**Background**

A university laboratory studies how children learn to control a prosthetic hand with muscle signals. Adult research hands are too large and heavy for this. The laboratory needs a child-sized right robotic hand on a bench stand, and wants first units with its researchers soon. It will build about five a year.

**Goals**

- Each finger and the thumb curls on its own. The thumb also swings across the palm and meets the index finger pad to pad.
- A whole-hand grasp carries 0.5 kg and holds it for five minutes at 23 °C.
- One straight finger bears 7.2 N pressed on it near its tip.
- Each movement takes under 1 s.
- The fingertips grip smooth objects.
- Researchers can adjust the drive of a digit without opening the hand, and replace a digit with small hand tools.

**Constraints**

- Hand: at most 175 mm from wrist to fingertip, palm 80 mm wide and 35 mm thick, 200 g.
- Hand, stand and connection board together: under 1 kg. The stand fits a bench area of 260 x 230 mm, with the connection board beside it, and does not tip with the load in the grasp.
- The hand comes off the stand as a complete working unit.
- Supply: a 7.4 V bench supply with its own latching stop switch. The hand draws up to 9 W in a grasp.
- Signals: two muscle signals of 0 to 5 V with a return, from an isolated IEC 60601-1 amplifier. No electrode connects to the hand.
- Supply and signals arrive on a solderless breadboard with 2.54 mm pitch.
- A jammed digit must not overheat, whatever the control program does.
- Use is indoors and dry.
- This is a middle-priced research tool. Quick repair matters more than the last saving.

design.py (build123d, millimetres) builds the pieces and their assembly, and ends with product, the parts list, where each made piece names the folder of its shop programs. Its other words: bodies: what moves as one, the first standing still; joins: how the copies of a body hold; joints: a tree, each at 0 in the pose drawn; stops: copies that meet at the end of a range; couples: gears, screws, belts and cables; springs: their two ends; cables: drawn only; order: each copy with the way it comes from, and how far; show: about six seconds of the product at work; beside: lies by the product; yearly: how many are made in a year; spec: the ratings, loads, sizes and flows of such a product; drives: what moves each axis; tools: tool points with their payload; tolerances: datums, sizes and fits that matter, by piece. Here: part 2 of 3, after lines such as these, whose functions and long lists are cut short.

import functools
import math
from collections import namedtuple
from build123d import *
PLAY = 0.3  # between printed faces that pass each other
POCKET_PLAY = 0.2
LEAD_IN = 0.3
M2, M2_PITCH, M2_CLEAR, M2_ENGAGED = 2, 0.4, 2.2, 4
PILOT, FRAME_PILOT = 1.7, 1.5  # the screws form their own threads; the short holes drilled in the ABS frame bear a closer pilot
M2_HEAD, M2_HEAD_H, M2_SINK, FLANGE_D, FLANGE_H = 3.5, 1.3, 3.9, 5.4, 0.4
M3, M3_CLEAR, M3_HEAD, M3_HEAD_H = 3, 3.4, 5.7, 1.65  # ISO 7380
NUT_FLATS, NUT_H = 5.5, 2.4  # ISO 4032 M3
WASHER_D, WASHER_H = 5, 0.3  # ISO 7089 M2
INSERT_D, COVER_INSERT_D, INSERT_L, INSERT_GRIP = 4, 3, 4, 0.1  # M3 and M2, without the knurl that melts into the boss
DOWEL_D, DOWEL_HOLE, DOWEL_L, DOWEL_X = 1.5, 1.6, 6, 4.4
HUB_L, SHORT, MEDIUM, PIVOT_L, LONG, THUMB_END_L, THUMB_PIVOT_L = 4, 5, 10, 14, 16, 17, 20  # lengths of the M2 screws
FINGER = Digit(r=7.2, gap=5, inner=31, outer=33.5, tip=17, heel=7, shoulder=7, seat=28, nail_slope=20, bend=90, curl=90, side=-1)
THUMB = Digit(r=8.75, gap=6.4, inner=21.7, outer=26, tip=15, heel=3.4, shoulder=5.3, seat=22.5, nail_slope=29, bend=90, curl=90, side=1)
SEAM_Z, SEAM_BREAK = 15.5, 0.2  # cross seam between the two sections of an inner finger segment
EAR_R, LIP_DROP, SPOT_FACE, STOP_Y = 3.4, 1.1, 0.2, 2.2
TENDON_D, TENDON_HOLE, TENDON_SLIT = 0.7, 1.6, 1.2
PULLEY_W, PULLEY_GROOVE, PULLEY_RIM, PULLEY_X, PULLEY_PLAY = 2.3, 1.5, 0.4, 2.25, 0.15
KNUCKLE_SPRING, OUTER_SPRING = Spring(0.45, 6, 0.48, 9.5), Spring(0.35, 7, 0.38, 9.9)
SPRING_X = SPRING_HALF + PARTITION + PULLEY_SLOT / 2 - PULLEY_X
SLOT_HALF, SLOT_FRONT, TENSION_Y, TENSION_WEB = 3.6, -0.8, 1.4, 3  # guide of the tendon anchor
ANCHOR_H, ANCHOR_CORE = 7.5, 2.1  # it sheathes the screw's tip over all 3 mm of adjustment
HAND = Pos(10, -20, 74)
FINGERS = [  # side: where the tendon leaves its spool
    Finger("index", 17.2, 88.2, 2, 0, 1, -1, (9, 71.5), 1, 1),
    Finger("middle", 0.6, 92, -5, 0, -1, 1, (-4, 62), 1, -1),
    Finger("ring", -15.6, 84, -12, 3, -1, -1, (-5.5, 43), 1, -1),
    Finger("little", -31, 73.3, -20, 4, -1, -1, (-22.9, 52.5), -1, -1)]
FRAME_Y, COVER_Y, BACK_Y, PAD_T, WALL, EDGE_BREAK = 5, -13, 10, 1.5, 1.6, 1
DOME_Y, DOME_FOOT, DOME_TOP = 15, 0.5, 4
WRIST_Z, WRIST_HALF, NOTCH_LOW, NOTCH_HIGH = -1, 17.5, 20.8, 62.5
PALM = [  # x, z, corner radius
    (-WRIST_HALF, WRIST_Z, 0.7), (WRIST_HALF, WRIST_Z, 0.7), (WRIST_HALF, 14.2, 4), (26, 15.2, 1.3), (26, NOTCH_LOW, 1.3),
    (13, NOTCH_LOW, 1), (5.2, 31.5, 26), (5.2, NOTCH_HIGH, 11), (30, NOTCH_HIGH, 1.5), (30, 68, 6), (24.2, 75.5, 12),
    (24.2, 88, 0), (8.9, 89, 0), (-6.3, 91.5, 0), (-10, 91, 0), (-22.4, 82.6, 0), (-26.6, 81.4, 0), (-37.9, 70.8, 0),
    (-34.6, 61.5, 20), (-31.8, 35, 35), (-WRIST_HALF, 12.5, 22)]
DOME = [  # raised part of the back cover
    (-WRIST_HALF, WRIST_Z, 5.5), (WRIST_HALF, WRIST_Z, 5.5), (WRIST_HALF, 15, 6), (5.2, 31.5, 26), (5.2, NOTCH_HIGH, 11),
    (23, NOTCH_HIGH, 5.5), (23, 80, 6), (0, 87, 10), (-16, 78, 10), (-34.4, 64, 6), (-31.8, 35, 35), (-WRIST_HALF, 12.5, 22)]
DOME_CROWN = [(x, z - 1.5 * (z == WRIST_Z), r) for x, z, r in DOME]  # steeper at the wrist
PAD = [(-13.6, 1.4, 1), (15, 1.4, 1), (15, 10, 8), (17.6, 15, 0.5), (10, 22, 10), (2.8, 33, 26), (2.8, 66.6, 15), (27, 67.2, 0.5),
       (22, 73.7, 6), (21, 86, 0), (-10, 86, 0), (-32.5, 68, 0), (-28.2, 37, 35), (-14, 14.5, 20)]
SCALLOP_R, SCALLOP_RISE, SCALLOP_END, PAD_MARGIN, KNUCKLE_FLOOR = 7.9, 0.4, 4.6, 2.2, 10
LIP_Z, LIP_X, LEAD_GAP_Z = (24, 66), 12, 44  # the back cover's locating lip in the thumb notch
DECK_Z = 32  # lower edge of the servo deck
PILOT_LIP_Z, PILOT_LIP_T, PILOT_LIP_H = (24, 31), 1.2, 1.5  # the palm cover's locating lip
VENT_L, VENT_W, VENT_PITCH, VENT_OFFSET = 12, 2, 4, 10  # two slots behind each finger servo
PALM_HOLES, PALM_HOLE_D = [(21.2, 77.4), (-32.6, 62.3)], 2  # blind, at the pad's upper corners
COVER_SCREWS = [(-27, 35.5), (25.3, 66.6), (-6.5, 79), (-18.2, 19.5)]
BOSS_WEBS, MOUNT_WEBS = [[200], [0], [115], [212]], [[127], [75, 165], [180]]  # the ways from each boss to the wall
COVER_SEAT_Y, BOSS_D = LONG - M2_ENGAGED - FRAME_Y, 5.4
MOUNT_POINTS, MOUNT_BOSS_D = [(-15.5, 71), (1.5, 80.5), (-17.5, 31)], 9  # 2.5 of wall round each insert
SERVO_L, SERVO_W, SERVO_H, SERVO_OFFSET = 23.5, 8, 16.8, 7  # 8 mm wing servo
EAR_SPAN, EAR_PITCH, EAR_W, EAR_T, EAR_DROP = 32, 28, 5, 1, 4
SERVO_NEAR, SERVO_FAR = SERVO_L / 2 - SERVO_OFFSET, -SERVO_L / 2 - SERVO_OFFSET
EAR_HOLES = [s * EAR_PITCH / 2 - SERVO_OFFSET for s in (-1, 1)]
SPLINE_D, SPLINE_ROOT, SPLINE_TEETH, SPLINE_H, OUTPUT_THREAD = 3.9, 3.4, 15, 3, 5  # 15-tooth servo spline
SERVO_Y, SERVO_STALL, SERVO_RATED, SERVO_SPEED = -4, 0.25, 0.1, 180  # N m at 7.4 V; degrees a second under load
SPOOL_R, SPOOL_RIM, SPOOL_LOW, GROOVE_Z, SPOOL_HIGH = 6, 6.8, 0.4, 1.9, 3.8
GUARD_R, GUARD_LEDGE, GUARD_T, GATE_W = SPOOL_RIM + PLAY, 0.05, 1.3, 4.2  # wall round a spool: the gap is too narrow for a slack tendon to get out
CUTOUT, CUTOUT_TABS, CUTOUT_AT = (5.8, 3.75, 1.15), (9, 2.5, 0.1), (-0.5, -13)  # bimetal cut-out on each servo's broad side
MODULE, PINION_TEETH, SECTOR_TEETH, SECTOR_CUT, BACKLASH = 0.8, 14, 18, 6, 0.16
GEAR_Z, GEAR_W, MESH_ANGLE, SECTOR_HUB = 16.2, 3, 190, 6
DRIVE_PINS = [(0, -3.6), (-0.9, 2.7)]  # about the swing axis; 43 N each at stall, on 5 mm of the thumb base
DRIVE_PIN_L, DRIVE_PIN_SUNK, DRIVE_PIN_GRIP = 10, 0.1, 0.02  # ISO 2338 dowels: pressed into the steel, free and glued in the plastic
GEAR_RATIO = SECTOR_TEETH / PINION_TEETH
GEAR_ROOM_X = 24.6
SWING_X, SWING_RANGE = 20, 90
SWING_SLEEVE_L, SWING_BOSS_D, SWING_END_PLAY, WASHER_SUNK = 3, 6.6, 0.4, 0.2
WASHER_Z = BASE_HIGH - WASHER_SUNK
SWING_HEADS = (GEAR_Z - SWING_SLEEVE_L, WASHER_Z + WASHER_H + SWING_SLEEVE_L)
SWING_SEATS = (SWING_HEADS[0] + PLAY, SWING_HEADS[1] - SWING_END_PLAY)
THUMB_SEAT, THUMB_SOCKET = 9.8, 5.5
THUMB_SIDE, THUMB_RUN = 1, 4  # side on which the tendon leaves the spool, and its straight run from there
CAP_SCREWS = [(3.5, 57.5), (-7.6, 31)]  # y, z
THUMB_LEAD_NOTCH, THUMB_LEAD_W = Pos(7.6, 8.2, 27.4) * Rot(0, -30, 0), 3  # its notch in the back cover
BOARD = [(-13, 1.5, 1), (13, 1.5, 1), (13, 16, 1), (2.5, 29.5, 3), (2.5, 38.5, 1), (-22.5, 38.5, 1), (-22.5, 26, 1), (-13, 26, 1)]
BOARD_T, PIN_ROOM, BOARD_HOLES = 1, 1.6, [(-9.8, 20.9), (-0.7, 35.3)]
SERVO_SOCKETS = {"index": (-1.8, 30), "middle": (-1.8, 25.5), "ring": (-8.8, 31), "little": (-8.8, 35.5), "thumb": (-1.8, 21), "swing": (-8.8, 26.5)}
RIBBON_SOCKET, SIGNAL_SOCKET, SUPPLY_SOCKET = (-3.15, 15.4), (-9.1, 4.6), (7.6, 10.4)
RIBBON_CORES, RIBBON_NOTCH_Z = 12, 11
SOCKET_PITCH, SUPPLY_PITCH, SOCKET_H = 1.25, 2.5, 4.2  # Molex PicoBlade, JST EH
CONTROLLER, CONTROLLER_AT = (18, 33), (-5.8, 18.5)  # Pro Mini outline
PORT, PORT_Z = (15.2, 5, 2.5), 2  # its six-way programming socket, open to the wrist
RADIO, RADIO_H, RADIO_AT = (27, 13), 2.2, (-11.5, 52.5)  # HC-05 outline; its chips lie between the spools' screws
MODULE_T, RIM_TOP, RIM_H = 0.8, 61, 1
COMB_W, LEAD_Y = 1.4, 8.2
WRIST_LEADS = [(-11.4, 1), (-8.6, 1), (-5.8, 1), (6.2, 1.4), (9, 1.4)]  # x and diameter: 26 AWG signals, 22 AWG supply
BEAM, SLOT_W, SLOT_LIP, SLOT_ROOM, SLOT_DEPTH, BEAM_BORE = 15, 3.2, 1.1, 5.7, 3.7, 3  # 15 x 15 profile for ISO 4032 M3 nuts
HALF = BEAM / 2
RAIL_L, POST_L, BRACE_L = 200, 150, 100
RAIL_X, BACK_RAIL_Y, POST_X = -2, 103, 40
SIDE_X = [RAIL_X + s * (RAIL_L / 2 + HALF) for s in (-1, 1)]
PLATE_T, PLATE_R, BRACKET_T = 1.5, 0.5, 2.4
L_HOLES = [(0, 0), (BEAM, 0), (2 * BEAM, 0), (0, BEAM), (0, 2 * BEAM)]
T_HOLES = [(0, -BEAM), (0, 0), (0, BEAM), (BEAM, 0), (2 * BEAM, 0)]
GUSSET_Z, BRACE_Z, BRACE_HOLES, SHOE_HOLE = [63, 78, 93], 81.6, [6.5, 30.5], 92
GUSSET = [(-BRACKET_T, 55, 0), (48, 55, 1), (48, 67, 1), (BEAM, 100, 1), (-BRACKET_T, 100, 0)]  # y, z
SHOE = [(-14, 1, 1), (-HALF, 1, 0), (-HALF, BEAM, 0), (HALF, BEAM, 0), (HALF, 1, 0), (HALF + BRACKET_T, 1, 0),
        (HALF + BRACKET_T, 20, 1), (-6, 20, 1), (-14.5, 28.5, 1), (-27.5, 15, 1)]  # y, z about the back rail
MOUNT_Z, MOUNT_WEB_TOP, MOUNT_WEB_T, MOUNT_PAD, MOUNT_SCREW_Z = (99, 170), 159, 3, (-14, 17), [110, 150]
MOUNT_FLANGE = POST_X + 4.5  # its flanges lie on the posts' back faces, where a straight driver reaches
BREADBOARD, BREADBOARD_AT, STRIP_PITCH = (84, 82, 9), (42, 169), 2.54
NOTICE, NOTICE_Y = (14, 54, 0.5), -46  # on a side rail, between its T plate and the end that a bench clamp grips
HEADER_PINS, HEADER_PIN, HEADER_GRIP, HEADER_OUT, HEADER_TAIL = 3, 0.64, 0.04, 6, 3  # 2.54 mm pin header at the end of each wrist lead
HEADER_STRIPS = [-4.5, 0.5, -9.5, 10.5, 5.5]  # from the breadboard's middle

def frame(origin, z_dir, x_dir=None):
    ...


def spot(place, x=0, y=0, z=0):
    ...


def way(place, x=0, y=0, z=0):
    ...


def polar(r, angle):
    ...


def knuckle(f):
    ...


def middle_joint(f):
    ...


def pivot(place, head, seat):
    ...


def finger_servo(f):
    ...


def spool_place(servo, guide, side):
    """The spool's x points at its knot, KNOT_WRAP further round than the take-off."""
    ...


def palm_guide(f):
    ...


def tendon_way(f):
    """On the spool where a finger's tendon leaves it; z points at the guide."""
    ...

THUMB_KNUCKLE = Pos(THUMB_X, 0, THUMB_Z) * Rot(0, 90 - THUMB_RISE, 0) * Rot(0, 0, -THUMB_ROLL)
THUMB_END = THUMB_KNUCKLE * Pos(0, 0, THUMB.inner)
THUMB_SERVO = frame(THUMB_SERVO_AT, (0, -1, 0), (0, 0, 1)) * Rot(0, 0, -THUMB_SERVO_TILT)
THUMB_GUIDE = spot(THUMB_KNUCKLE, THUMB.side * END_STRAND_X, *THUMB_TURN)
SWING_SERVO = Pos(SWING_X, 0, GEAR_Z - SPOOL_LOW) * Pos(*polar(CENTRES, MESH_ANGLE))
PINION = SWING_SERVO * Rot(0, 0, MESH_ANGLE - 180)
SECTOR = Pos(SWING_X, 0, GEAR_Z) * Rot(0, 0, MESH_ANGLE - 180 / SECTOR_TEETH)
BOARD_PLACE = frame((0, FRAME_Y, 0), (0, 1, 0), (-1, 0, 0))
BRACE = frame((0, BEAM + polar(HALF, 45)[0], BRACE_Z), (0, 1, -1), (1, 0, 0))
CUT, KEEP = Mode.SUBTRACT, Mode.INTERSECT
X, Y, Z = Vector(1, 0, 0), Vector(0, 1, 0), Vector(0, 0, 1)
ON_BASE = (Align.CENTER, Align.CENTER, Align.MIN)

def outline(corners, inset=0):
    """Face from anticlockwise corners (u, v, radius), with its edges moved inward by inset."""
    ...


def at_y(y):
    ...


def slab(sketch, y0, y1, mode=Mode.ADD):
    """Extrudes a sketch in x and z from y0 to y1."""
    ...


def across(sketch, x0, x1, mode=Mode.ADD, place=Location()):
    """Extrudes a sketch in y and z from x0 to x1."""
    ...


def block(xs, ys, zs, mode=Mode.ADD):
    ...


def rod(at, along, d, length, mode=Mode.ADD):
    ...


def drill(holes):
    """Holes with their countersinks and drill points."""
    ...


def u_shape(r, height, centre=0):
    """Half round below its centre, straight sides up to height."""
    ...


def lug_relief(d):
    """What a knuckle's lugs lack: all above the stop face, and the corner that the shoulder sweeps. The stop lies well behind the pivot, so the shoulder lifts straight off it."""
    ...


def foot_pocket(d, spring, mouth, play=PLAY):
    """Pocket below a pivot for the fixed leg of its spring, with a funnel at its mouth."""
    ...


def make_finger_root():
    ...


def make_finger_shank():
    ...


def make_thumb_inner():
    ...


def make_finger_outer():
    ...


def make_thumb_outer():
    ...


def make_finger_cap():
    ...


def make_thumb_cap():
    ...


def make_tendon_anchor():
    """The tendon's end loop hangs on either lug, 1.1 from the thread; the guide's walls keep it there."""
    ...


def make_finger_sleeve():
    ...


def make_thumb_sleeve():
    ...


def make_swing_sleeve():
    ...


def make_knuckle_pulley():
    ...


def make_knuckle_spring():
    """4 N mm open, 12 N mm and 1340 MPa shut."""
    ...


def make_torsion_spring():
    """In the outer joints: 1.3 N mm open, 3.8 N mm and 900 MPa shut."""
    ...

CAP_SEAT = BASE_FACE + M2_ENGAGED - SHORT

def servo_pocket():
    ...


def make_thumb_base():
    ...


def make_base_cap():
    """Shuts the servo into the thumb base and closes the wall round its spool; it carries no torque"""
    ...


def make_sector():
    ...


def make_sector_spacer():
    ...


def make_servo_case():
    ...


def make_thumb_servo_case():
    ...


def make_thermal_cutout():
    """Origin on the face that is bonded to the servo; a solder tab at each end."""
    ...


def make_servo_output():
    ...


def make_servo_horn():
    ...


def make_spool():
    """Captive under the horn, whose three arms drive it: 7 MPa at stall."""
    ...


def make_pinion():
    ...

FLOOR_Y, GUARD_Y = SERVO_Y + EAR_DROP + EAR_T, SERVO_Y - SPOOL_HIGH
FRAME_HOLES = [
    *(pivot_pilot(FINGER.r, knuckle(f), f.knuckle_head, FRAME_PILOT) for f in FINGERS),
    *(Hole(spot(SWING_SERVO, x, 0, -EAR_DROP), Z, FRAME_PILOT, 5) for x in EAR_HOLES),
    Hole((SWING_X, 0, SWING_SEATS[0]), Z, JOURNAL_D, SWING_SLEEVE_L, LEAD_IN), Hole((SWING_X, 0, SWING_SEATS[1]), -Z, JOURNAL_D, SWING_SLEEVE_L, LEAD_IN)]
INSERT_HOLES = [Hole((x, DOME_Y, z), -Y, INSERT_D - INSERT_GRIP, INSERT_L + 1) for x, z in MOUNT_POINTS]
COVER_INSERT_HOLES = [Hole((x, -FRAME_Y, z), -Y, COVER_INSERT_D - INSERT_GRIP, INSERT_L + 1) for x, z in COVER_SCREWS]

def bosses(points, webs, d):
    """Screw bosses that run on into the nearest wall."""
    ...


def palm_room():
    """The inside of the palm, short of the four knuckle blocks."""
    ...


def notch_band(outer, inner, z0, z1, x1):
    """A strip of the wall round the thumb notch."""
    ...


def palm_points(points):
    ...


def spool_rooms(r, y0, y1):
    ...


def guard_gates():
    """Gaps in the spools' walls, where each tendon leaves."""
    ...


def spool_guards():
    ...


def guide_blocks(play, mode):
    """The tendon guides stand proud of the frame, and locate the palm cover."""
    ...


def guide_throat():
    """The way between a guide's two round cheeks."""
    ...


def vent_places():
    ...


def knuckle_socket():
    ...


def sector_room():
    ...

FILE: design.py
def make_palm_frame():
    d = FINGER
    with BuildPart() as part:
        slab(outline(PALM), -FRAME_Y, FRAME_Y)
        with Locations(*map(knuckle, FINGERS)):
            block((-d.r, d.r), (-FRAME_Y, FRAME_Y), (-d.r, d.shoulder))
        with BuildSketch(at_y(FLOOR_Y)):  # hollow below the deck that carries the finger servos
            add(palm_room())
            Rectangle(4 * DECK_Z, 2 * DECK_Z, mode=KEEP)
        extrude(amount=FLOOR_Y + FRAME_Y, mode=CUT)
        # walls round the spools, and the tendons' ways
        slab(spool_guards(), GUARD_Y, -FRAME_Y)
        guide_blocks(0, Mode.ADD)
        spool_rooms(GUARD_R, GUARD_Y, SERVO_Y)
        slab(guard_gates(), -FRAME_Y, SERVO_Y, CUT)
        for f in FINGERS:
            place, length = tendon_way(f)
            with Locations(place):
                block((-TENDON_SLIT / 2, TENDON_SLIT / 2), (GUARD_Y, SERVO_Y), (0, length - 2.2), CUT)
            extrude(knuckle(f) * (at_y(GUARD_Y) * guide_throat()), SERVO_Y - GUARD_Y, dir=Y, mode=CUT)
        for f in FINGERS:  # knuckle forks
            across(lug_relief(d), -d.r - PLAY, d.r + PLAY, CUT, knuckle(f))
            across(knuckle_socket(), -d.gap, d.gap, CUT, knuckle(f))
            across(u_shape(M2_SINK / 2, d.r), *sorted(f.knuckle_head * x for x in (d.r, 4 * d.r)), CUT, knuckle(f))  # way in for the screw
            add(knuckle(f) * foot_pocket(d, KNUCKLE_SPRING, -d.heel - PLAY), mode=CUT)
        # the finger servos go in from the back, so that their leads never pass the floor
        with Locations(*map(finger_servo, FINGERS)):
            block((EAR_HOLES[0] - 2.3, EAR_HOLES[1] + 2.3), (-EAR_W / 2 - PLAY, EAR_W / 2 + PLAY), (-SERVO_H, -EAR_DROP), CUT)
            servo_pocket()
        for f in FINGERS:
            loft([finger_servo(f) * Pos(-SERVO_OFFSET, 0, SERVO_Y - FRAME_Y + depth) * Face.make_rect(SERVO_L + 2 * play, SERVO_W + 2 * play)
                  for depth, play in ((0, POCKET_PLAY + LEAD_IN), (2 * LEAD_IN, POCKET_PLAY))], mode=CUT)
        # thumb notch: room for the back cover's lip and the thumb's lead, and the pivot bosses
        slab(notch_band(-1, WALL + 0.1, LIP_Z[0] - 1, LIP_Z[1], LIP_X + POCKET_PLAY), 0, FRAME_Y, CUT)
        slab(notch_band(-1, WALL + 0.1, LIP_Z[0] - 1, LEAD_GAP_Z, LIP_X + POCKET_PLAY), -FRAME_Y, 0, CUT)
        block((SWING_X - 3, SWING_X + 3), (-3, FRAME_Y), (NOTCH_HIGH + 1, SWING_SEATS[1]))
        rod((SWING_X, 0, SWING_SEATS[1]), Z, M2_SINK, 17, CUT)
        with Locations((SWING_X, 0, FINGERS[0].servo[1])):  # the nearest ear's pocket opens into that screw's well
            block((-M2_SINK, 0), (0, FRAME_Y), (-EAR_W / 2 - PLAY, EAR_W / 2 + PLAY), CUT)
        rod((SWING_X, 0, SWING_SEATS[0]), Z, SWING_BOSS_D, GEAR_Z - SWING_SEATS[0])
        rod((SWING_X, 0, SWING_SEATS[0]), -Z, M2_SINK, 6, CUT)
        # the swing servo lies in the open wrist
        with BuildSketch(at_y(FRAME_Y)):
            add(outline(PALM, WALL / 2))
            with Locations((0, spot(SWING_SERVO, z=-EAR_DROP).Z)):
                Rectangle(4 * WRIST_HALF, EAR_DROP + SPOOL_LOW - PLAY, align=(Align.CENTER, Align.MIN), mode=KEEP)
        extrude(amount=2 * FRAME_Y)
        with Locations(SWING_SERVO):
            block((SERVO_FAR - POCKET_PLAY, SERVO_NEAR + POCKET_PLAY), (-SERVO_W, SERVO_W / 2 + POCKET_PLAY), (-SERVO_H - 1, 1), CUT)
            block((EAR_HOLES[0] - 2.8, EAR_HOLES[1] + 2.2), (-SERVO_W, EAR_W / 2 + PLAY), (-EAR_DROP - EAR_T - PLAY, -EAR_DROP), CUT)
            for x in EAR_HOLES:
                block((x - M2_SINK / 2, x + M2_SINK / 2), (-SERVO_W, EAR_W / 2), (-SERVO_H - 1, -EAR_DROP), CUT)
            block(EAR_HOLES, (-SERVO_W, EAR_W / 2), (-SERVO_H - 1, -EAR_DROP), CUT)
        block((0, GEAR_ROOM_X), (-FRAME_Y, FRAME_Y), (GEAR_Z - PLAY, LIP_Z[0] - 2 * PLAY), CUT)
        rod((SWING_X, 0, GEAR_Z), -Z, WASHER_D, PLAY)  # thrust face under the sector
        # pockets for the sockets' cropped pins, and a notch, open to the wrist, into which the ribbon and the swing servo's lead are laid
        with BuildSketch(at_y(FRAME_Y)):
            with Locations(*SERVO_SOCKETS.values(), SIGNAL_SOCKET, SUPPLY_SOCKET):
                Rectangle(2 * SOCKET_PITCH + 2.1, 2.2)
            with Locations(RIBBON_SOCKET):
                Rectangle((RIBBON_CORES - 1) * SOCKET_PITCH + 2.1, 2.2)
        extrude(amount=PIN_ROOM, mode=CUT)
        block((-WRIST_HALF + WALL, BOARD[0][0] - POCKET_PLAY), (0, FRAME_Y), (WRIST_Z, RIBBON_NOTCH_Z), CUT)
        with palm_points(COVER_SCREWS):
            rod((0, -FRAME_Y, 0), Y, M2_CLEAR + 0.2, 2 * FRAME_Y, CUT)
        with palm_points(BOARD_HOLES):
            rod((0, FRAME_Y, 0), -Y, PILOT, SHORT, CUT)
        with palm_points((spot(finger_servo(f), x).X, f.servo[1]) for f in FINGERS for x in EAR_HOLES):
            rod((0, 0, 0), -Y, PILOT, FRAME_Y, CUT)
        drill(FRAME_HOLES)
    return part.part


def make_palm_cover():
    d, floor, lug = FINGER, COVER_Y + WALL, FRAME_Y + WALL
    with BuildPart() as part:
        loft([at_y(COVER_Y) * outline(PALM, EDGE_BREAK), at_y(COVER_Y + EDGE_BREAK) * outline(PALM)], ruled=True)
        slab(outline(PALM), COVER_Y + EDGE_BREAK, -FRAME_Y)
        slab(palm_room(), floor, -FRAME_Y, CUT)
        with BuildSketch(mode=Mode.PRIVATE) as cheek:  # rounds off the front of each knuckle lug
            Circle(lug)
            Rectangle(2 * lug, SCALLOP_R, align=(Align.CENTER, Align.MAX))
            split(bisect_by=Plane.YZ.offset(-FRAME_Y), keep=Keep.BOTTOM)
        scallop = u_shape(SCALLOP_R, 2 * d.r, SCALLOP_RISE)
        with BuildSketch(mode=Mode.PRIVATE) as throat:
            add(scallop)
            Rectangle(2 * d.gap, 4 * d.r, mode=KEEP)
        for f in FINGERS:  # scallops that the fingers fold into
            extrude(knuckle(f) * (at_y(-lug) * scallop), -COVER_Y, dir=-Y, mode=CUT)
            across(lug_relief(d), -d.r - PLAY, d.r + PLAY, CUT, knuckle(f))
            across(cheek.sketch, -d.r, d.r, place=knuckle(f))
            extrude(knuckle(f) * (at_y(0) * throat.sketch), lug, dir=-Y, mode=CUT)
        for f, side in ((FINGERS[0], 1), (FINGERS[-1], -1)):  # blunt outer ends
            with Locations(knuckle(f)):
                block((0, 2 * side * d.r), (COVER_Y, -lug), (-SCALLOP_END, d.r), CUT)
        # room for the spools and their walls, the guides and the tendons, and the lip that finds the frame
        spool_rooms(GUARD_R + GUARD_T + POCKET_PLAY, GUARD_Y - PLAY, -FRAME_Y)
        guide_blocks(POCKET_PLAY, CUT)
        for place, length in map(tendon_way, FINGERS):
            with Locations(place):
                block((-TENDON_HOLE / 2, TENDON_HOLE / 2), (-lug, -FRAME_Y), (0, length), CUT)
        for inset, top in ((WALL / 2, -FRAME_Y), (WALL + POCKET_PLAY, PILOT_LIP_H - FRAME_Y)):
            with BuildSketch(at_y(floor)):
                add(outline(PALM, inset))
                add(outline(PALM, WALL + POCKET_PLAY + PILOT_LIP_T), mode=CUT)
                with Locations((0, PILOT_LIP_Z[0])):
                    Rectangle(3 * WRIST_HALF, PILOT_LIP_Z[1] - PILOT_LIP_Z[0], align=(Align.MAX, Align.MIN), mode=KEEP)
            extrude(amount=floor - top)
        chamfer(part.edges().group_by(Axis.Y)[-1], LEAD_IN)
        with palm_points(PALM_HOLES):
            rod((0, COVER_Y, 0), Y, PALM_HOLE_D, WALL / 2, CUT)
        with BuildSketch(at_y(floor)):  # beds for the controller and the radio
            add(outline(PALM, WALL / 2))
            Rectangle(4 * RIM_TOP, 2 * RIM_TOP, mode=KEEP)
            for (w, h), centre in ((CONTROLLER, CONTROLLER_AT), (RADIO, RADIO_AT)):
                with Locations(centre):
                    Rectangle(w + 2 * POCKET_PLAY, h + 2 * POCKET_PLAY, mode=CUT)
        extrude(amount=-RIM_H)
        sector_room()
        with Locations(SWING_SERVO):
            servo_pocket()
        with Locations((CONTROLLER_AT[0], 0, 0)):  # notch for the programming socket
            block((-PORT[0] / 2 - PLAY, PORT[0] / 2 + PLAY), (floor + MODULE_T - PLAY, -FRAME_Y), (WRIST_Z, PORT_Z), CUT)
        drill(COVER_INSERT_HOLES)
    return part.part


def make_back_cover():
    d = FINGER
    with BuildPart() as part:
        slab(outline(PALM), FRAME_Y, BACK_Y)
        for f in FINGERS:  # knuckle guards
            guard = outline([(FRAME_Y, -d.r, 0), (BACK_Y, -d.r, 0), (BACK_Y, d.shoulder - PLAY, 1.5), (FRAME_Y, d.shoulder - PLAY, 0)])
            across(guard, -d.r, d.r, place=knuckle(f))
            across(knuckle_socket(), -d.gap, d.gap, CUT, knuckle(f))
        # dome over the servos and the board
        loft([at_y(BACK_Y) * outline(DOME, DOME_FOOT), at_y(DOME_Y) * outline(DOME_CROWN, DOME_TOP)], ruled=True)
        with palm_points(MOUNT_POINTS):  # the inserts' bosses stand out of its flank, with a full face for the mount
            rod((0, BACK_Y, 0), Y, MOUNT_BOSS_D, DOME_Y - BACK_Y)
        with BuildPart(mode=CUT):
            room = outline(DOME, DOME_FOOT + WALL)
            slab(room, FRAME_Y, BACK_Y - 0.4)
            loft([at_y(BACK_Y - 0.4) * room, at_y(DOME_Y - WALL) * outline(DOME_CROWN, DOME_TOP + 0.6)], ruled=True)
            for boss in bosses(COVER_SCREWS, BOSS_WEBS, BOSS_D + 1):
                slab(boss, FRAME_Y, DOME_Y, CUT)
            for boss in bosses(MOUNT_POINTS, MOUNT_WEBS, MOUNT_BOSS_D):
                slab(boss, DOME_Y - INSERT_L - 0.8, DOME_Y, CUT)
        slab(notch_band(0, WALL - 0.1, *LIP_Z, LIP_X), POCKET_PLAY, FRAME_Y)
        with palm_points(COVER_SCREWS):
            rod((0, FRAME_Y, 0), Y, BOSS_D + 1, BACK_Y - FRAME_Y)
            rod((0, FRAME_Y, 0), Y, M2_CLEAR + 0.2, DOME_Y, CUT)
            rod((0, COVER_SEAT_Y, 0), Y, M2_SINK + 0.2, DOME_Y, CUT)
        for bay in bosses(COVER_SCREWS, BOSS_WEBS, M2_SINK + 0.2):
            slab(bay, BACK_Y, DOME_Y, CUT)
        drill(INSERT_HOLES)
        with Locations(*vent_places()):
            with Locations(*((0, 0, s * VENT_PITCH / 2) for s in (-1, 1))):
                Box(VENT_L, 3 * WALL, VENT_W, mode=CUT)
        across(Rot(0, 0, 90) * u_shape(THUMB_LEAD_W / 2, LEAD_Y), -2 * WALL, 2 * WALL, CUT, THUMB_LEAD_NOTCH)
        for x, _ in WRIST_LEADS:  # a comb that grips the signal leads' collars; its wall backs the supply plug against a pull
            extrude(Pos(x, LEAD_Y, WRIST_Z) * Rot(0, 0, 180) * u_shape(COMB_W / 2, LEAD_Y - FRAME_Y), 4, dir=Z, mode=CUT)
        sector_room()
    return part.part


def make_palm_pad():
    with BuildPart() as part:
        with BuildSketch():
            add(outline(PAD))
            for f in FINGERS:
                add(Location((f.x, f.z), -f.fan) * u_shape(SCALLOP_R + PAD_MARGIN, 20, SCALLOP_RISE), mode=CUT)
        extrude(amount=PAD_T)
    return part.part


# ================================================================ electronics
def make_breakout_board():
    """Seen from its parts side, so the hand's x runs to the left."""
    with BuildPart() as part:
        with BuildSketch():
            add(outline([(-x, z, r) for x, z, r in reversed(BOARD)]))
            with Locations(*((-x, z) for x, z in BOARD_HOLES)):
                Circle(M2_CLEAR / 2, mode=CUT)
        extrude(amount=BOARD_T)
    return part.part


def module(size, chips, chip_h=1.1):
    with BuildPart() as part:
        Box(*size, MODULE_T, align=ON_BASE)
        for x, y, w, h, turn in chips:
            with Locations((x, y, MODULE_T)):
                Box(w, h, chip_h, rotation=(0, 0, turn), align=ON_BASE)
    return part.part


def make_controller():
    with BuildPart() as part:
        add(module(CONTROLLER, [(0, 2, 7, 7, 45), (0, -9, 3, 1.6, 0), (0, 10, 4, 3, 0), (-4, -9, 1.6, 3.2, 0), (4, -9, 1.6, 3.2, 0)]))
        with Locations((0, CONTROLLER_AT[1] - PORT_Z, MODULE_T + PORT[2] / 2)):
            Box(*PORT)
            with GridLocations(STRIP_PITCH, 0, 6, 1):
                rod((0, 1.5, 0), -Y, 1, PORT[1], CUT)
    return part.part


def make_radio():
    return module(RADIO, [(-1, 0, 6, 6, 0), (8, 0, 8, 6, 0)], RADIO_H - MODULE_T)


def make_breadboard():
    (w, h, t), contact = BREADBOARD, HEADER_PIN - HEADER_GRIP
    with BuildPart() as part:
        Box(w, h, t, align=ON_BASE)
        with Locations((0, 0, t)):
            with GridLocations(0, h / 2, 1, 2):
                Box(w, 2.5, 3, mode=CUT)
                with GridLocations(0, 7 * STRIP_PITCH, 1, 2), GridLocations(STRIP_PITCH, STRIP_PITCH, 30, 5):
                    Box(contact, contact, 2 * HEADER_OUT + 1, mode=CUT)
    return part.part

def make_lead_header():
    with BuildPart() as part:
        Box(HEADER_PINS * STRIP_PITCH, STRIP_PITCH, STRIP_PITCH, align=ON_BASE)
        with Locations((0, 0, -HEADER_OUT)):
            with GridLocations(STRIP_PITCH, 0, HEADER_PINS, 1):
                Box(HEADER_PIN, HEADER_PIN, HEADER_OUT + STRIP_PITCH + HEADER_TAIL, align=ON_BASE)
    return part.part


# ================================================================ stand
def beam_outline():
    """Corners of the slotted profile, anticlockwise."""
    lip, floor, mouth, room = HALF - SLOT_LIP, HALF - SLOT_DEPTH, SLOT_W / 2, SLOT_ROOM / 2
    half = [(HALF, 0.4 - HALF), (HALF, -mouth), (lip, -mouth), (lip, -room), (floor, -room), (floor - 0.5, -mouth)]
    side = half + [(u, -v) for u, v in reversed(half)]
    return [(c * u - s * v, s * u + c * v) for c, s in ((1, 0), (0, 1), (-1, 0), (0, -1)) for u, v in side]


def beam(length):
    with BuildPart() as part:
        with BuildSketch():
            Polygon(*beam_outline(), align=None)
            Circle(BEAM_BORE / 2, mode=CUT)
        extrude(amount=length)
    return part.part


def make_rail():
    return beam(RAIL_L)


def make_post():
    return beam(POST_L)


def make_brace():
    return beam(BRACE_L)


def joining_plate(holes):
    with BuildPart() as part:
        with BuildSketch() as s:
            with Locations(*holes):
                Rectangle(BEAM, BEAM)
            fillet(s.vertices(), PLATE_R)
            with Locations(*holes):
                Circle(M3_CLEAR / 2, mode=CUT)
        extrude(amount=PLATE_T)
    return part.part


def make_l_plate():
    return joining_plate(L_HOLES)


def make_t_plate():
    return joining_plate(T_HOLES)


def make_notice():
    with BuildPart() as part:
        Box(*NOTICE, align=ON_BASE)
    return part.part


def make_right_gusset():
    """Wraps the post's front and outer faces and holds the brace. Origin under the middle of the post's front face."""
    with BuildPart() as part:
        across(outline(GUSSET), HALF, HALF + BRACKET_T)
        block((-HALF, HALF), (-BRACKET_T, 0), (GUSSET[0][1], GUSSET[-1][1]))
        for z in GUSSET_Z:
            rod((0, 0, z), -Y, M3_CLEAR, BRACKET_T, CUT)
            rod((HALF, HALF, z), X, M3_CLEAR, BRACKET_T, CUT)
        for run in BRACE_HOLES:
            rod(spot(BRACE, HALF, 0, run), X, M3_CLEAR, BRACKET_T, CUT)
    return part.part


def make_left_gusset():
    with BuildPart() as part:
        mirror(make_right_gusset(), about=Plane.YZ)
    return part.part


def make_brace_shoe():
    """Saddles the back rail and takes the foot of a brace. Origin under the rail's middle."""
    brace = Pos(0, -BACK_RAIL_Y) * BRACE
    with BuildPart() as part:
        across(outline(SHOE), -HALF - BRACKET_T, HALF + BRACKET_T)
        with Locations(brace):
            block((-HALF, HALF + POCKET_PLAY), (-HALF - POCKET_PLAY, 2 * BEAM), (0, BRACE_L + POCKET_PLAY), CUT)
        block((-HALF, HALF + POCKET_PLAY), (-2 * BEAM, -HALF), (0, BEAM), CUT)
        block((-HALF, HALF + POCKET_PLAY), (-BEAM, 1.2 - HALF), (0, BEAM + 1.6), CUT)
        block((-BEAM, BEAM), (-HALF - POCKET_PLAY, 0), (0, BEAM), CUT)
        rod(spot(brace, -HALF, 0, SHOE_HOLE), -X, M3_CLEAR, BRACKET_T, CUT)
        rod((0, HALF, HALF), Y, M3_CLEAR, BRACKET_T, CUT)
    return part.part


MOUNT_FACE = spot(HAND, y=DOME_Y).Y


def make_hand_mount():
    """Bridges the posts and carries the back cover. Origin on the bench, between the posts' front faces."""
    half = POST_X - HALF - POCKET_PLAY
    with BuildPart() as part:
        cheek = outline([(0, MOUNT_Z[0], 0), (BEAM, MOUNT_Z[0], 0), (BEAM, MOUNT_Z[1], 2), (0, MOUNT_Z[1], 2)])
        across(cheek, half - BRACKET_T, half)
        chamfer(part.edges().filter_by(Axis.Z).group_by(Axis.Y)[0].sort_by(Axis.X)[-1], 0.5)  # it goes in between the posts from behind
        block((half - BRACKET_T, MOUNT_FLANGE), (BEAM, BEAM + BRACKET_T), (MOUNT_Z[0], MOUNT_WEB_TOP))
        for z in MOUNT_SCREW_Z:
            rod((POST_X, BEAM, z), Y, M3_CLEAR + 0.2, BRACKET_T, CUT)
        mirror(about=Plane.YZ)
        block((BRACKET_T - half, half - BRACKET_T), (0, MOUNT_WEB_T), (MOUNT_Z[0], MOUNT_WEB_TOP))
        across(outline([(0, MOUNT_WEB_TOP, 0), (-1.5, MOUNT_WEB_TOP, 0), (-1.5, MOUNT_WEB_TOP - 4, 0), (0, MOUNT_WEB_TOP - 5.5, 0)]), BRACKET_T - half, half - BRACKET_T)
        block(MOUNT_PAD, (MOUNT_FACE, 0), (MOUNT_Z[0], MOUNT_WEB_TOP))
        for x, z in MOUNT_POINTS:
            rod(spot(HAND, x, DOME_Y, z), Y, M3_CLEAR + 0.2, BEAM, CUT)
        with Locations(*(HAND * place for place in vent_places())):  # windows behind the back cover's vents
            Box(VENT_L, 2 * BEAM, VENT_PITCH + VENT_W, mode=CUT)
    return part.part


# ================================================================ standard parts
def button_screw(d, length):
    head, height, key = (M2_HEAD, M2_HEAD_H, 1.3) if d == M2 else (M3_HEAD, M3_HEAD_H, 2)
    with BuildPart() as part:
        with BuildSketch(Plane.XZ):
            with BuildLine():
                Polyline((0.7 * key, height), (0, height), (0, -length), (0.38 * d, -length), (d / 2, 0.12 * d - length), (d / 2, 0), (head / 2, 0), (head / 2, 0.25))
                RadiusArc((head / 2, 0.25), (0.7 * key, height), -0.6 * head)
            make_face()
        revolve(axis=Axis.Z)
        with BuildSketch(Plane.XY.offset(height)):
            RegularPolygon(key / 2, 6, major_radius=False)
        extrude(amount=-0.65 * height, mode=CUT)
    return part.part


def make_hub_screw():
    with BuildPart() as part:
        add(button_screw(M2, HUB_L))
        Cylinder(FLANGE_D / 2, FLANGE_H, align=ON_BASE)
    return part.part


def make_slot_nut():
    with BuildPart() as part:
        with BuildSketch():
            RegularPolygon(NUT_FLATS / 2, 6, major_radius=False)
            Circle(M3 / 2, mode=CUT)
        extrude(amount=NUT_H)
    return part.part


def ring(outside, bore, height):
    with BuildPart() as part:
        with BuildSketch():
            Circle(outside / 2)
            Circle(bore / 2, mode=CUT)
        extrude(amount=height)
    return part.part


def make_washer():
    return ring(WASHER_D, M2_CLEAR, WASHER_H)


def make_insert():
    return ring(INSERT_D, M3, -INSERT_L)


def make_cover_insert():
    return ring(COVER_INSERT_D, M2, -INSERT_L)


def dowel_pin(length):
    with BuildPart() as part:
        Cylinder(DOWEL_D / 2, length, align=ON_BASE)
        chamfer(part.edges().filter_by(GeomType.CIRCLE), LEAD_IN)
    return part.part


def make_dowel():
    return dowel_pin(DOWEL_L)


def make_drive_pin():
    return dowel_pin(DRIVE_PIN_L)


# ================================================================ where the copies lie
BEAMS = {
    "Rail-1": frame((RAIL_X - RAIL_L / 2, HALF, HALF), X, Y),
    "Rail-2": frame((SIDE_X[0], BACK_RAIL_Y + HALF, HALF), -Y, X),
    "Rail-3": frame((SIDE_X[1], BACK_RAIL_Y + HALF, HALF), -Y, X),
    "Rail-4": frame((RAIL_X - RAIL_L / 2, BACK_RAIL_Y, HALF), X, Y),
    "Post-1": Pos(-POST_X, HALF, BEAM), "Post-2": Pos(POST_X, HALF, BEAM),
    "Brace-1": Pos(-POST_X, 0) * BRACE, "Brace-2": Pos(POST_X, 0) * BRACE}
L_PLATES = [frame((SIDE_X[0], BACK_RAIL_Y, BEAM), Z, -Y), frame((SIDE_X[1], BACK_RAIL_Y, BEAM), Z, -X),
            frame((-POST_X, 0, HALF), -Y, X), frame((POST_X, 0, HALF), -Y, Z)]
T_PLATES = [frame((SIDE_X[0], HALF, BEAM), Z, X), frame((SIDE_X[1], HALF, BEAM), Z, -X)]
Fixing = namedtuple("Fixing", "holds beam place")


def fixing(holds, at, out):
    """A screw and its slot nut at a point on a profile's face; x runs along the slot."""
    def on_axis(name):
        p = spot(BEAMS[name].inverse(), *(Vector(at) - out * HALF))
        return math.hypot(p.X, p.Y) < 0.1 and 0 < p.Z < RAIL_L
    name = next(filter(on_axis, BEAMS))
    return Fixing(holds, name, frame(at, out, way(BEAMS[name], z=1)))


PLATE_FIXINGS = [fixing(f"{kind}-{k}", spot(place, *hole), way(place, z=1))
                 for kind, places, holes in (("T plate", T_PLATES, T_HOLES), ("L plate", L_PLATES, L_HOLES))
                 for k, place in enumerate(places, 1) for hole in holes]
BRACKET_FIXINGS = [f for k, side, gusset in ((1, -1, "Left gusset-1"), (2, 1, "Right gusset-1")) for f in (
    *(fixing(gusset, (side * POST_X, 0, z), -Y) for z in GUSSET_Z),
    *(fixing(gusset, (side * (POST_X + HALF), HALF, z), X * side) for z in GUSSET_Z),
    *(fixing(gusset, spot(BEAMS[f"Brace-{k}"], side * HALF, 0, run), X * side) for run in BRACE_HOLES),
    fixing(f"Brace shoe-{k}", spot(BEAMS[f"Brace-{k}"], -HALF, 0, SHOE_HOLE), -X),
    fixing(f"Brace shoe-{k}", (side * POST_X, BACK_RAIL_Y + HALF, HALF), Y),
    *(fixing("Hand mount-1", (side * POST_X, BEAM, z), Y) for z in MOUNT_SCREW_Z))]
FIXINGS = PLATE_FIXINGS + BRACKET_FIXINGS

DIGITS = [FINGER] * 4 + [THUMB]
DIGIT_NAMES = [f.name for f in FINGERS] + ["thumb"]
KNUCKLES = [HAND * p for p in (*map(knuckle, FINGERS), THUMB_KNUCKLE)]
OUTERS = [HAND * p for p in (*map(middle_joint, FINGERS), THUMB_END)]
HEADS = [p * Pos(0, 0, d.inner) for p, d in zip(KNUCKLES, DIGITS)]
SERVOS = [HAND * p for p in (*map(finger_servo, FINGERS), SWING_SERVO)]
SPOOL_SIDES = [f.side for f in FINGERS] + [THUMB_SIDE]
SPOOLS = [*(HAND * spool_place(finger_servo(f), palm_guide(f), f.side) for f in FINGERS), HAND * spool_place(THUMB_SERVO, THUMB_GUIDE, THUMB_SIDE)]
ANCHORS = [p * Pos(0, TENSION_Y, d.seat - MEDIUM + M2_ENGAGED - ANCHOR_H) for p, d in zip(OUTERS, DIGITS)]
HUB_SEATS = [*(place * Pos(0, 0, SPOOL_HIGH) for place in SPOOLS), HAND * PINION * Pos(0, 0, SPOOL_LOW + GEAR_W)]
PULLEYS = [p * frame((d.side * PULLEY_X, 0, 0), X) for p, d in zip(KNUCKLES, DIGITS)]
SERVO_CASES, CUTOUT_SIDES = [*SERVOS, HAND * THUMB_SERVO], [*(f.near_end for f in FINGERS), -1, -1]
CUTOUTS = [p * frame((CUTOUT_AT[0], side * SERVO_W / 2, CUTOUT_AT[1]), Y * side, X) for p, side in zip(SERVO_CASES, CUTOUT_SIDES)]
SPRINGS = [p * Pos(-d.side * SPRING_X, 0, 0) for p, d in zip(KNUCKLES + HEADS, 2 * DIGITS)]
HEADERS = [Pos(*BREADBOARD_AT) * Pos(strip * STRIP_PITCH, -BREADBOARD[1] / 4 - 3.5 * STRIP_PITCH, BREADBOARD[2]) for strip in HEADER_STRIPS]
SWING_SCREWS = [HAND * frame((SWING_X, 0, z), out) for z, out in zip(SWING_HEADS, (-Z, Z))]


def on_palm(centre, y, out):
    return HAND * frame((centre[0], y, centre[1]), out, X)


if __name__ == "__main__":
    rail, post, brace, l_plate, t_plate, shoe = make_rail(), make_post(), make_brace(), make_l_plate(), make_t_plate(), make_brace_shoe()
    root, shank, outer, cap = make_finger_root(), make_finger_shank(), make_finger_outer(), make_finger_cap()
    spring, anchor, finger_sleeve, thumb_sleeve = make_torsion_spring(), make_tendon_anchor(), make_finger_sleeve(), make_thumb_sleeve()
    case, output, spool, hub_screw = make_servo_case(), make_servo_output(), make_spool(), make_hub_screw()
    nut, washer, insert, dowel, drive_pin = make_slot_nut(), make_washer(), make_insert(), make_dowel(), make_drive_pin()
    m2 = {length: button_screw(M2, length) for length in (SHORT, MEDIUM, PIVOT_L, LONG, THUMB_END_L, THUMB_PIVOT_L)}
    m3 = {length: button_screw(M3, length) for length in (5, 6, 12)}
    knuckle_spring, knuckle_pulley, cutout = make_knuckle_spring(), make_knuckle_pulley(), make_thermal_cutout()
    horn, cover_insert, header = make_servo_horn(), make_cover_insert(), make_lead_header()
    swing_sleeve, beams = make_swing_sleeve(), list(BEAMS.values())
    assembly = Compound(children=[
        *[place * rail for place in beams[:4]],  # Rail
        *[place * post for place in beams[4:6]],  # Post
        *[place * brace for place in beams[6:]],  # Brace
        *[place * l_plate for place in L_PLATES],  # L plate
        *[place * t_plate for place in T_PLATES],  # T plate
        Pos(-POST_X, 0) * make_left_gusset(),  # Left gusset-1
        Pos(POST_X, 0) * make_right_gusset(),  # Right gusset-1
        *[Pos(x, BACK_RAIL_Y) * shoe for x in (-POST_X, POST_X)],  # Brace shoe
        Location() * make_hand_mount(),  # Hand mount-1
        *[f.place * Pos(0, 0, PLATE_T) * m3[5] for f in PLATE_FIXINGS],  # Plate screw
        *[f.place * Pos(0, 0, BRACKET_T) * m3[6] for f in BRACKET_FIXINGS],  # Bracket screw
        *[f.place * Pos(0, 0, -SLOT_LIP - NUT_H) * nut for f in FIXINGS],  # Slot nut
        *[on_palm(p, DOME_Y - MOUNT_FACE + MOUNT_WEB_T, Y) * m3[12] for p in MOUNT_POINTS],  # Mount screw
        Pos(*BREADBOARD_AT) * make_breadboard(),  # Breadboard-1
        Pos(SIDE_X[0], NOTICE_Y, BEAM) * make_notice(),  # Notice-1
        *[place * header for place in HEADERS],  # Lead header
        HAND * make_palm_frame(),  # Palm frame-1
        HAND * make_palm_cover(),  # Palm cover-1
        HAND * make_back_cover(),  # Back cover-1
        on_palm((0, 0), COVER_Y, -Y) * make_palm_pad(),  # Palm pad-1
        *[on_palm(p, DOME_Y, Y) * insert for p in MOUNT_POINTS],  # Insert
        *[on_palm(p, -FRAME_Y, Y) * cover_insert for p in COVER_SCREWS],  # Cover insert
        *[on_palm(p, COVER_SEAT_Y, Y) * m2[LONG] for p in COVER_SCREWS],  # Cover screw
        HAND * BOARD_PLACE * make_breakout_board(),  # Breakout board-1
        *[on_palm(p, FRAME_Y + BOARD_T, Y) * m2[SHORT] for p in BOARD_HOLES],  # Board screw
        on_palm(CONTROLLER_AT, COVER_Y + WALL, Y) * make_controller(),  # Controller-1
        on_palm(RADIO_AT, COVER_Y + WALL, Y) * make_radio(),  # Radio-1
        *[place * case for place in SERVOS],  # Servo case
        *[place * output for place in (*SPOOLS[:4], HAND * PINION)],  # Servo output
        *[place * frame((x, 0, -EAR_DROP - EAR_T), -Z) * m2[SHORT] for place in SERVOS for x in EAR_HOLES],  # Ear screw
        HAND * THUMB_SERVO * make_thumb_servo_case(),  # Thumb servo case-1
        SPOOLS[4] * output,  # Thumb servo output-1
        *[place * cutout for place in CUTOUTS],  # Thermal cut-out
        *[place * spool for place in SPOOLS],  # Spool
        *[place * horn for place in SPOOLS],  # Servo horn
        HAND * PINION * make_pinion(),  # Pinion-1
        *[place * hub_screw for place in HUB_SEATS],  # Hub screw
        *[place * root for place in KNUCKLES[:4]],  # Finger root
        *[place * shank for place in KNUCKLES[:4]],  # Finger shank
        *[place * Pos(x, 0, SEAM_Z - DOWEL_L / 2) * dowel for place in KNUCKLES[:4] for x in (-DOWEL_X, DOWEL_X)],  # Dowel
        *[place * outer for place in OUTERS[:4]],  # Finger outer
        *[place * cap for place in OUTERS[:4]],  # Finger cap
        *[place * finger_sleeve for place in KNUCKLES[:4] + OUTERS[:4]],  # Finger sleeve
        *[pivot(place, f.knuckle_head, FINGER.r) * m2[PIVOT_L] for place, f in zip(KNUCKLES, FINGERS)],  # Pivot screw
        *[pivot(place, f.middle_head, FINGER.r - SPOT_FACE) * m2[PIVOT_L] for place, f in zip(OUTERS, FINGERS)],  # Pivot screw
        HAND * make_thumb_base(),  # Thumb base-1
        HAND * make_base_cap(),  # Base cap-1
        HAND * SECTOR * make_sector(),  # Sector-1
        HAND * Pos(SWING_X, 0, GEAR_Z + GEAR_W) * make_sector_spacer(),  # Sector spacer-1
        *[HAND * Pos(SWING_X + x, y, GEAR_Z + DRIVE_PIN_SUNK) * drive_pin for x, y in DRIVE_PINS],  # Drive pin
        *[HAND * frame((CAP_SEAT, y, z), -X) * m2[SHORT] for y, z in CAP_SCREWS],  # Cap screw
        SWING_SCREWS[0] * m2[PIVOT_L],  # Lower swing screw-1
        SWING_SCREWS[1] * m2[MEDIUM],  # Upper swing screw-1
        *[place * frame((0, 0, -SWING_SLEEVE_L / 2), X, Z) * swing_sleeve for place in SWING_SCREWS],  # Swing sleeve
        HAND * Pos(SWING_X, 0, WASHER_Z) * washer,  # Washer-1
        KNUCKLES[4] * make_thumb_inner(),  # Thumb inner-1
        OUTERS[4] * make_thumb_outer(),  # Thumb outer-1
        OUTERS[4] * make_thumb_cap(),  # Thumb cap-1
        *[place * thumb_sleeve for place in (KNUCKLES[4], OUTERS[4])],  # Thumb sleeve
        pivot(KNUCKLES[4], 1, THUMB_SEAT) * m2[THUMB_PIVOT_L],  # Thumb knuckle screw-1
        pivot(OUTERS[4], 1, THUMB.r - SPOT_FACE) * m2[THUMB_END_L],  # Thumb end screw-1
        *[place * knuckle_spring for place in SPRINGS[:5]],  # Knuckle spring
        *[place * spring for place in SPRINGS[5:]],  # Torsion spring
        *[place * knuckle_pulley for place in PULLEYS],  # Knuckle pulley
        *[place * anchor for place in ANCHORS],  # Tendon anchor
        *[place * Pos(0, TENSION_Y, d.seat) * m2[MEDIUM] for place, d in zip(OUTERS, DIGITS)],  # Tension screw
    ])


# ================================================================ the product
def made(name, material, finish, **more):
    return {name: {"folder": name.lower().replace(" ", "_"), "material": material, "finish": finish, **more}}


def printed(name, colour, material="PLA"):
    return made(name, material, f"{colour} plastic")


def m2_screw(length, kind="thread-forming"):
    return {"bought": f"button head socket screw M2x{length}, A2, {kind}", "material": "stainless steel 304", "finish": "stainless steel",
            "threads": [{"male": True, "d": M2, "pitch": -M2_PITCH if "thread-forming" in kind else M2_PITCH, "from": [0, 0, 0], "to": [0, 0, -length]}]}


def servo(name, kind):
    bought = f"hobby servo 8 g {kind}, digital, metal gears, potentiometer, 7.4 V 0.45 A, {SERVO_STALL} N m"
    thread = {"male": False, "d": M2, "pitch": M2_PITCH, "from": [0, 0, SPLINE_H], "to": [0, 0, SPLINE_H - OUTPUT_THREAD]}
    return {f"{name} case": {"bought": bought, "material": "aluminium", "finish": "black paint", "grams": 7.7},
            f"{name} output": {"bought": bought, "material": "steel", "finish": "steel", "grams": 0.3, "threads": [thread]}}


# All that seats, encloses or adjoins a servo is printed in ABS, which bears 80 C for good.
PIECES = {
    **printed("Palm frame", "white", "ABS"), **printed("Palm cover", "black", "ABS"), **printed("Back cover", "black", "ABS"),
    **made("Palm pad", "foam", "#2b2927 rubber"),
    **printed("Finger root", "white", "ABS"), **printed("Finger shank", "white", "ABS"), **printed("Finger outer", "white"),
    **printed("Thumb base", "white", "ABS"), **printed("Thumb inner", "white"), **printed("Thumb outer", "white"),
    **made("Finger cap", "silicone", "#eee0b0 rubber"), **made("Thumb cap", "silicone", "#eadcbc rubber"),
    **made("Sector", "stainless steel 304", "stainless steel"), **made("Sector spacer", "stainless steel 304", "stainless steel"),
    **made("Knuckle pulley", "acetal (POM)", "white plastic"),
    **printed("Base cap", "white", "ABS"), **printed("Spool", "white", "ABS"), **printed("Tendon anchor", "white"),
    **made("Knuckle spring", "spring steel", "steel", flexible=True), **made("Torsion spring", "spring steel", "steel", flexible=True),
    **made("Finger sleeve", "brass C260", "brass"), **made("Thumb sleeve", "brass C260", "brass"), **made("Swing sleeve", "brass C260", "brass"),
    **made("Breakout board", "FR4", "green plastic"),
    **printed("Hand mount", "white", "ABS"), **printed("Left gusset", "black"), **printed("Right gusset", "black"), **printed("Brace shoe", "black"),
    **made("Rail", "aluminium 6063-T6", "black anodised"), **made("Post", "aluminium 6063-T6", "black anodised"),
    **made("Brace", "aluminium 6063-T6", "black anodised"),
    **made("L plate", "stainless steel 304", "stainless steel"), **made("T plate", "stainless steel 304", "stainless steel"),
    **servo("Servo", "with ears"), **servo("Thumb servo", "without ears"),
    "Thermal cut-out": {"bought": "miniature bimetal thermal cut-out, opens at 72 C, resets by itself, 28 V 2 A, tabs trimmed",
                        "material": "PPS-GF40", "finish": "black plastic", "grams": 0.06},
    "Servo horn": {"bought": "cross horn for a 15-tooth servo spline, sold with the servo, arms trimmed", "material": "PA6-GF30", "finish": "black plastic", "grams": 0.1},
    "Pinion": {"bought": f"servo gear for a 15-tooth spline, module {MODULE}, {PINION_TEETH} teeth", "material": "brass", "finish": "brass", "grams": 2.1},
    "Lead header": {"bought": "three-pin solder plug for breadboards, 2.54 pitch, 3 A a pin", "material": "brass", "finish": "black plastic", "grams": 0.18},
    "Controller": {"bought": "controller module Pro Mini, ATmega328P 3.3 V 8 MHz, with regulator and programming socket", "material": "FR4", "finish": "blue plastic", "grams": 2},
    "Radio": {"bought": "Bluetooth serial module HC-05, 3.3 V", "material": "FR4", "finish": "blue plastic", "grams": 1},
    "Breadboard": {"bought": "solderless breadboard 84 x 82, socket for the leads", "material": "ABS", "finish": "white plastic", "grams": 55},
    "Notice": {"bought": "self-adhesive engraved plate 54 x 14 x 0.5, black on yellow: The grasp can open. Keep hands from under it.",
               "material": "ABS", "finish": "#e3c21c plastic", "grams": 0.4},
    **{name: m2_screw(SHORT) for name in ("Ear screw", "Board screw", "Cap screw")}, "Hub screw": m2_screw(HUB_L, "flanged, with nylon locking patch"),
    "Lower swing screw": m2_screw(PIVOT_L), "Upper swing screw": m2_screw(MEDIUM), "Pivot screw": m2_screw(PIVOT_L), "Tension screw": m2_screw(MEDIUM),
    "Cover screw": m2_screw(LONG, "machine thread"), "Thumb end screw": m2_screw(THUMB_END_L, "thread-forming, cut from M2x20"), "Thumb knuckle screw": m2_screw(THUMB_PIVOT_L),
    "Plate screw": {"bought": "ISO7380 M3x5", "finish": "stainless steel"}, "Bracket screw": {"bought": "ISO7380 M3x6", "finish": "stainless steel"},
    "Mount screw": {"bought": "ISO7380 M3x12", "finish": "stainless steel"}, "Slot nut": {"bought": "ISO4032 M3"},
    "Washer": {"bought": "ISO7089 M2"}, "Insert": {"bought": "INSERT M3x4"}, "Dowel": {"bought": "ISO2338 1.5x6"}, "Cover insert": {"bought": "INSERT M2x4"},
    "Drive pin": {"bought": "ISO2338 1.5x10"}}


def copies(piece, *numbers):
    return [f"{piece}-{n}" for n in numbers]


Parts = namedtuple("Parts", "inner outer cap sleeves pivots springs pulley anchor tensioner case output horn spool hub_screw")


def digit_parts(n):
    """The copies of digit n, 1 to 5; pairs are knuckle first."""
    shared = dict(springs=[f"Knuckle spring-{n}", f"Torsion spring-{n}"], pulley=f"Knuckle pulley-{n}", anchor=f"Tendon anchor-{n}",
                  tensioner=f"Tension screw-{n}", horn=f"Servo horn-{n}", spool=f"Spool-{n}", hub_screw=f"Hub screw-{n}")
    if n == 5:
        return Parts(inner=["Thumb inner-1"], outer="Thumb outer-1", cap="Thumb cap-1", sleeves=copies("Thumb sleeve", 1, 2),
                     pivots=["Thumb knuckle screw-1", "Thumb end screw-1"], case="Thumb servo case-1", output="Thumb servo output-1", **shared)
    return Parts(inner=[f"Finger root-{n}", *copies("Dowel", 2 * n - 1, 2 * n), f"Finger shank-{n}"], outer=f"Finger outer-{n}", cap=f"Finger cap-{n}",
                 sleeves=copies("Finger sleeve", n, n + 4), pivots=copies("Pivot screw", n, n + 4), case=f"Servo case-{n}", output=f"Servo output-{n}", **shared)


def hinge(name, on, moves, place, axis, limits=None):
    return {"name": name, "type": "hinge", "on": on, "moves": moves, "at": place.position, "axis": way(place, *axis), **({"range": limits} if limits else {})}


def run(body, place, *points):
    return [(body, spot(place, *p)) for p in points]


def tendon_turn(d, arm, strands, start, end):
    """A tendon's turn round a pivot between two angles from +y toward +z, in steps of about 45 degrees."""
    steps = round((start - end) / 45)
    return [(d.side * (strands[0] + (strands[1] - strands[0]) * k / steps), *polar(arm, start + (end - start) * k / steps)) for k in range(steps + 1)]


def cable(d, finish, *runs, taut=False):
    """A taut line keeps the direction of its longer stretches."""
    points = [p for r in runs for p in r]
    legs = [(b - a) * (b - a).length ** 2 if taut else (b - a).normalized() for (_, a), (_, b) in zip(points, points[1:])]
    ways = [(a + b).normalized() for a, b in zip(legs[:1] + legs, legs + legs[-1:])]
    return {"d": d, "finish": finish, "through": [[body, p, w] for (body, p), w in zip(points, ways)]}


def flat_lead(d, colours, *runs, across=X, pitch=SOCKET_PITCH):
    """Cores side by side along one way; at its end they spread to their pins."""
    middle, sides = cable(d, "", *runs)["through"], [across]
    for body, p, heading in reversed(middle[:-1]):
        side = Z if body == "thumb base" and p.Y < HAND.position.Y else sides[0]  # it lies flat on the front of the thumb base
        sides.insert(0, (side - heading * side.dot(heading)).normalized() * math.copysign(1, side.dot(sides[0])))
    spreads = [side * d for side in sides[:-1]] + [across * pitch]
    return [{"d": d, "finish": f"{colour} plastic", "through": [[body, p + s * (k - (len(colours) - 1) / 2), w] for (body, p, w), s in zip(middle, spreads)]}
            for k, colour in enumerate(colours)]


def put(names, direction=None, travel=30):
    names = [names] if isinstance(names, str) else names
    return {"put": names} if direction is None else {"put": names, "from": direction, "travel": travel}


# ---------------------------------------------------------------- motion
# The first body is the palm with its stand.
bodies = {"palm": [], "pinion": ["Servo output-5", "Pinion-1", "Hub screw-6"],
          "thumb base": ["Thumb base-1", "Base cap-1", "Sector-1", "Sector spacer-1", "Thermal cut-out-6", *copies("Drive pin", 1, 2), *copies("Cap screw", 1, 2),
                         "Washer-1", *copies("Swing sleeve", 1, 2), "Lower swing screw-1", "Upper swing screw-1"]}
joints = [hinge("thumb swing", "palm", "thumb base", HAND * Pos(SWING_X, 0, (NOTCH_LOW + NOTCH_HIGH) / 2), -Z, [0, SWING_RANGE]),
          hinge("swing servo", "palm", "pinion", SERVOS[4], Z)]
couples = [{"follows": "swing servo", "drive": "thumb swing", "ratio": GEAR_RATIO, "between": ["Pinion-1", "Sector-1"]}]
EFFICIENCY, THUMB_EFFICIENCY = 0.85, 0.75  # of a finger's tendon with its pivots, or the spur pair; the thumb's tendon takes two more bends


def drive(joint, by, ratio, efficiency=EFFICIENCY):
    return {"joint": joint, "by": by, "rated": round(SERVO_RATED * ratio * efficiency, 3), "peak": round(SERVO_STALL * ratio * efficiency, 3), "brake": False}


drives = [drive("thumb swing", ["Servo case-5", "Servo output-5"], GEAR_RATIO) | {"speed": round(SERVO_SPEED / GEAR_RATIO)}]
# The pad and the notice are self-adhesive, and the two modules sit on adhesive tape
joins = [["Palm pad-1", "Palm cover-1", "glue"], ["Notice-1", "Rail-2", "glue"], ["Controller-1", "Palm cover-1", "glue"], ["Radio-1", "Palm cover-1", "glue"], ["Washer-1", "Thumb base-1", "glue"],
         *([name, "Back cover-1", "press"] for name in copies("Insert", 1, 2, 3)),  # heat-set
         *([name, "Palm cover-1", "press"] for name in copies("Cover insert", 1, 2, 3, 4)),  # heat-set
         *([name, seat, "press"] for name in copies("Drive pin", 1, 2) for seat in ("Sector-1", "Sector spacer-1")),
         *([name, "Thumb base-1", "glue"] for name in (*copies("Drive pin", 1, 2), "Sector spacer-1")),  # epoxy; the lower pivot screw clamps the stack
         *([f"Thermal cut-out-{n}", case, "glue"] for n, case in enumerate([*copies("Servo case", 1, 2, 3, 4, 5), "Thumb servo case-1"], 1)),  # heat-conducting epoxy, which also covers the tabs
         *([name, "Breadboard-1", "press"] for name in copies("Lead header", 1, 2, 3, 4, 5))]  # pushed into the strips' spring contacts
stops, springs, tendons, digit_groups = [], [], [], []
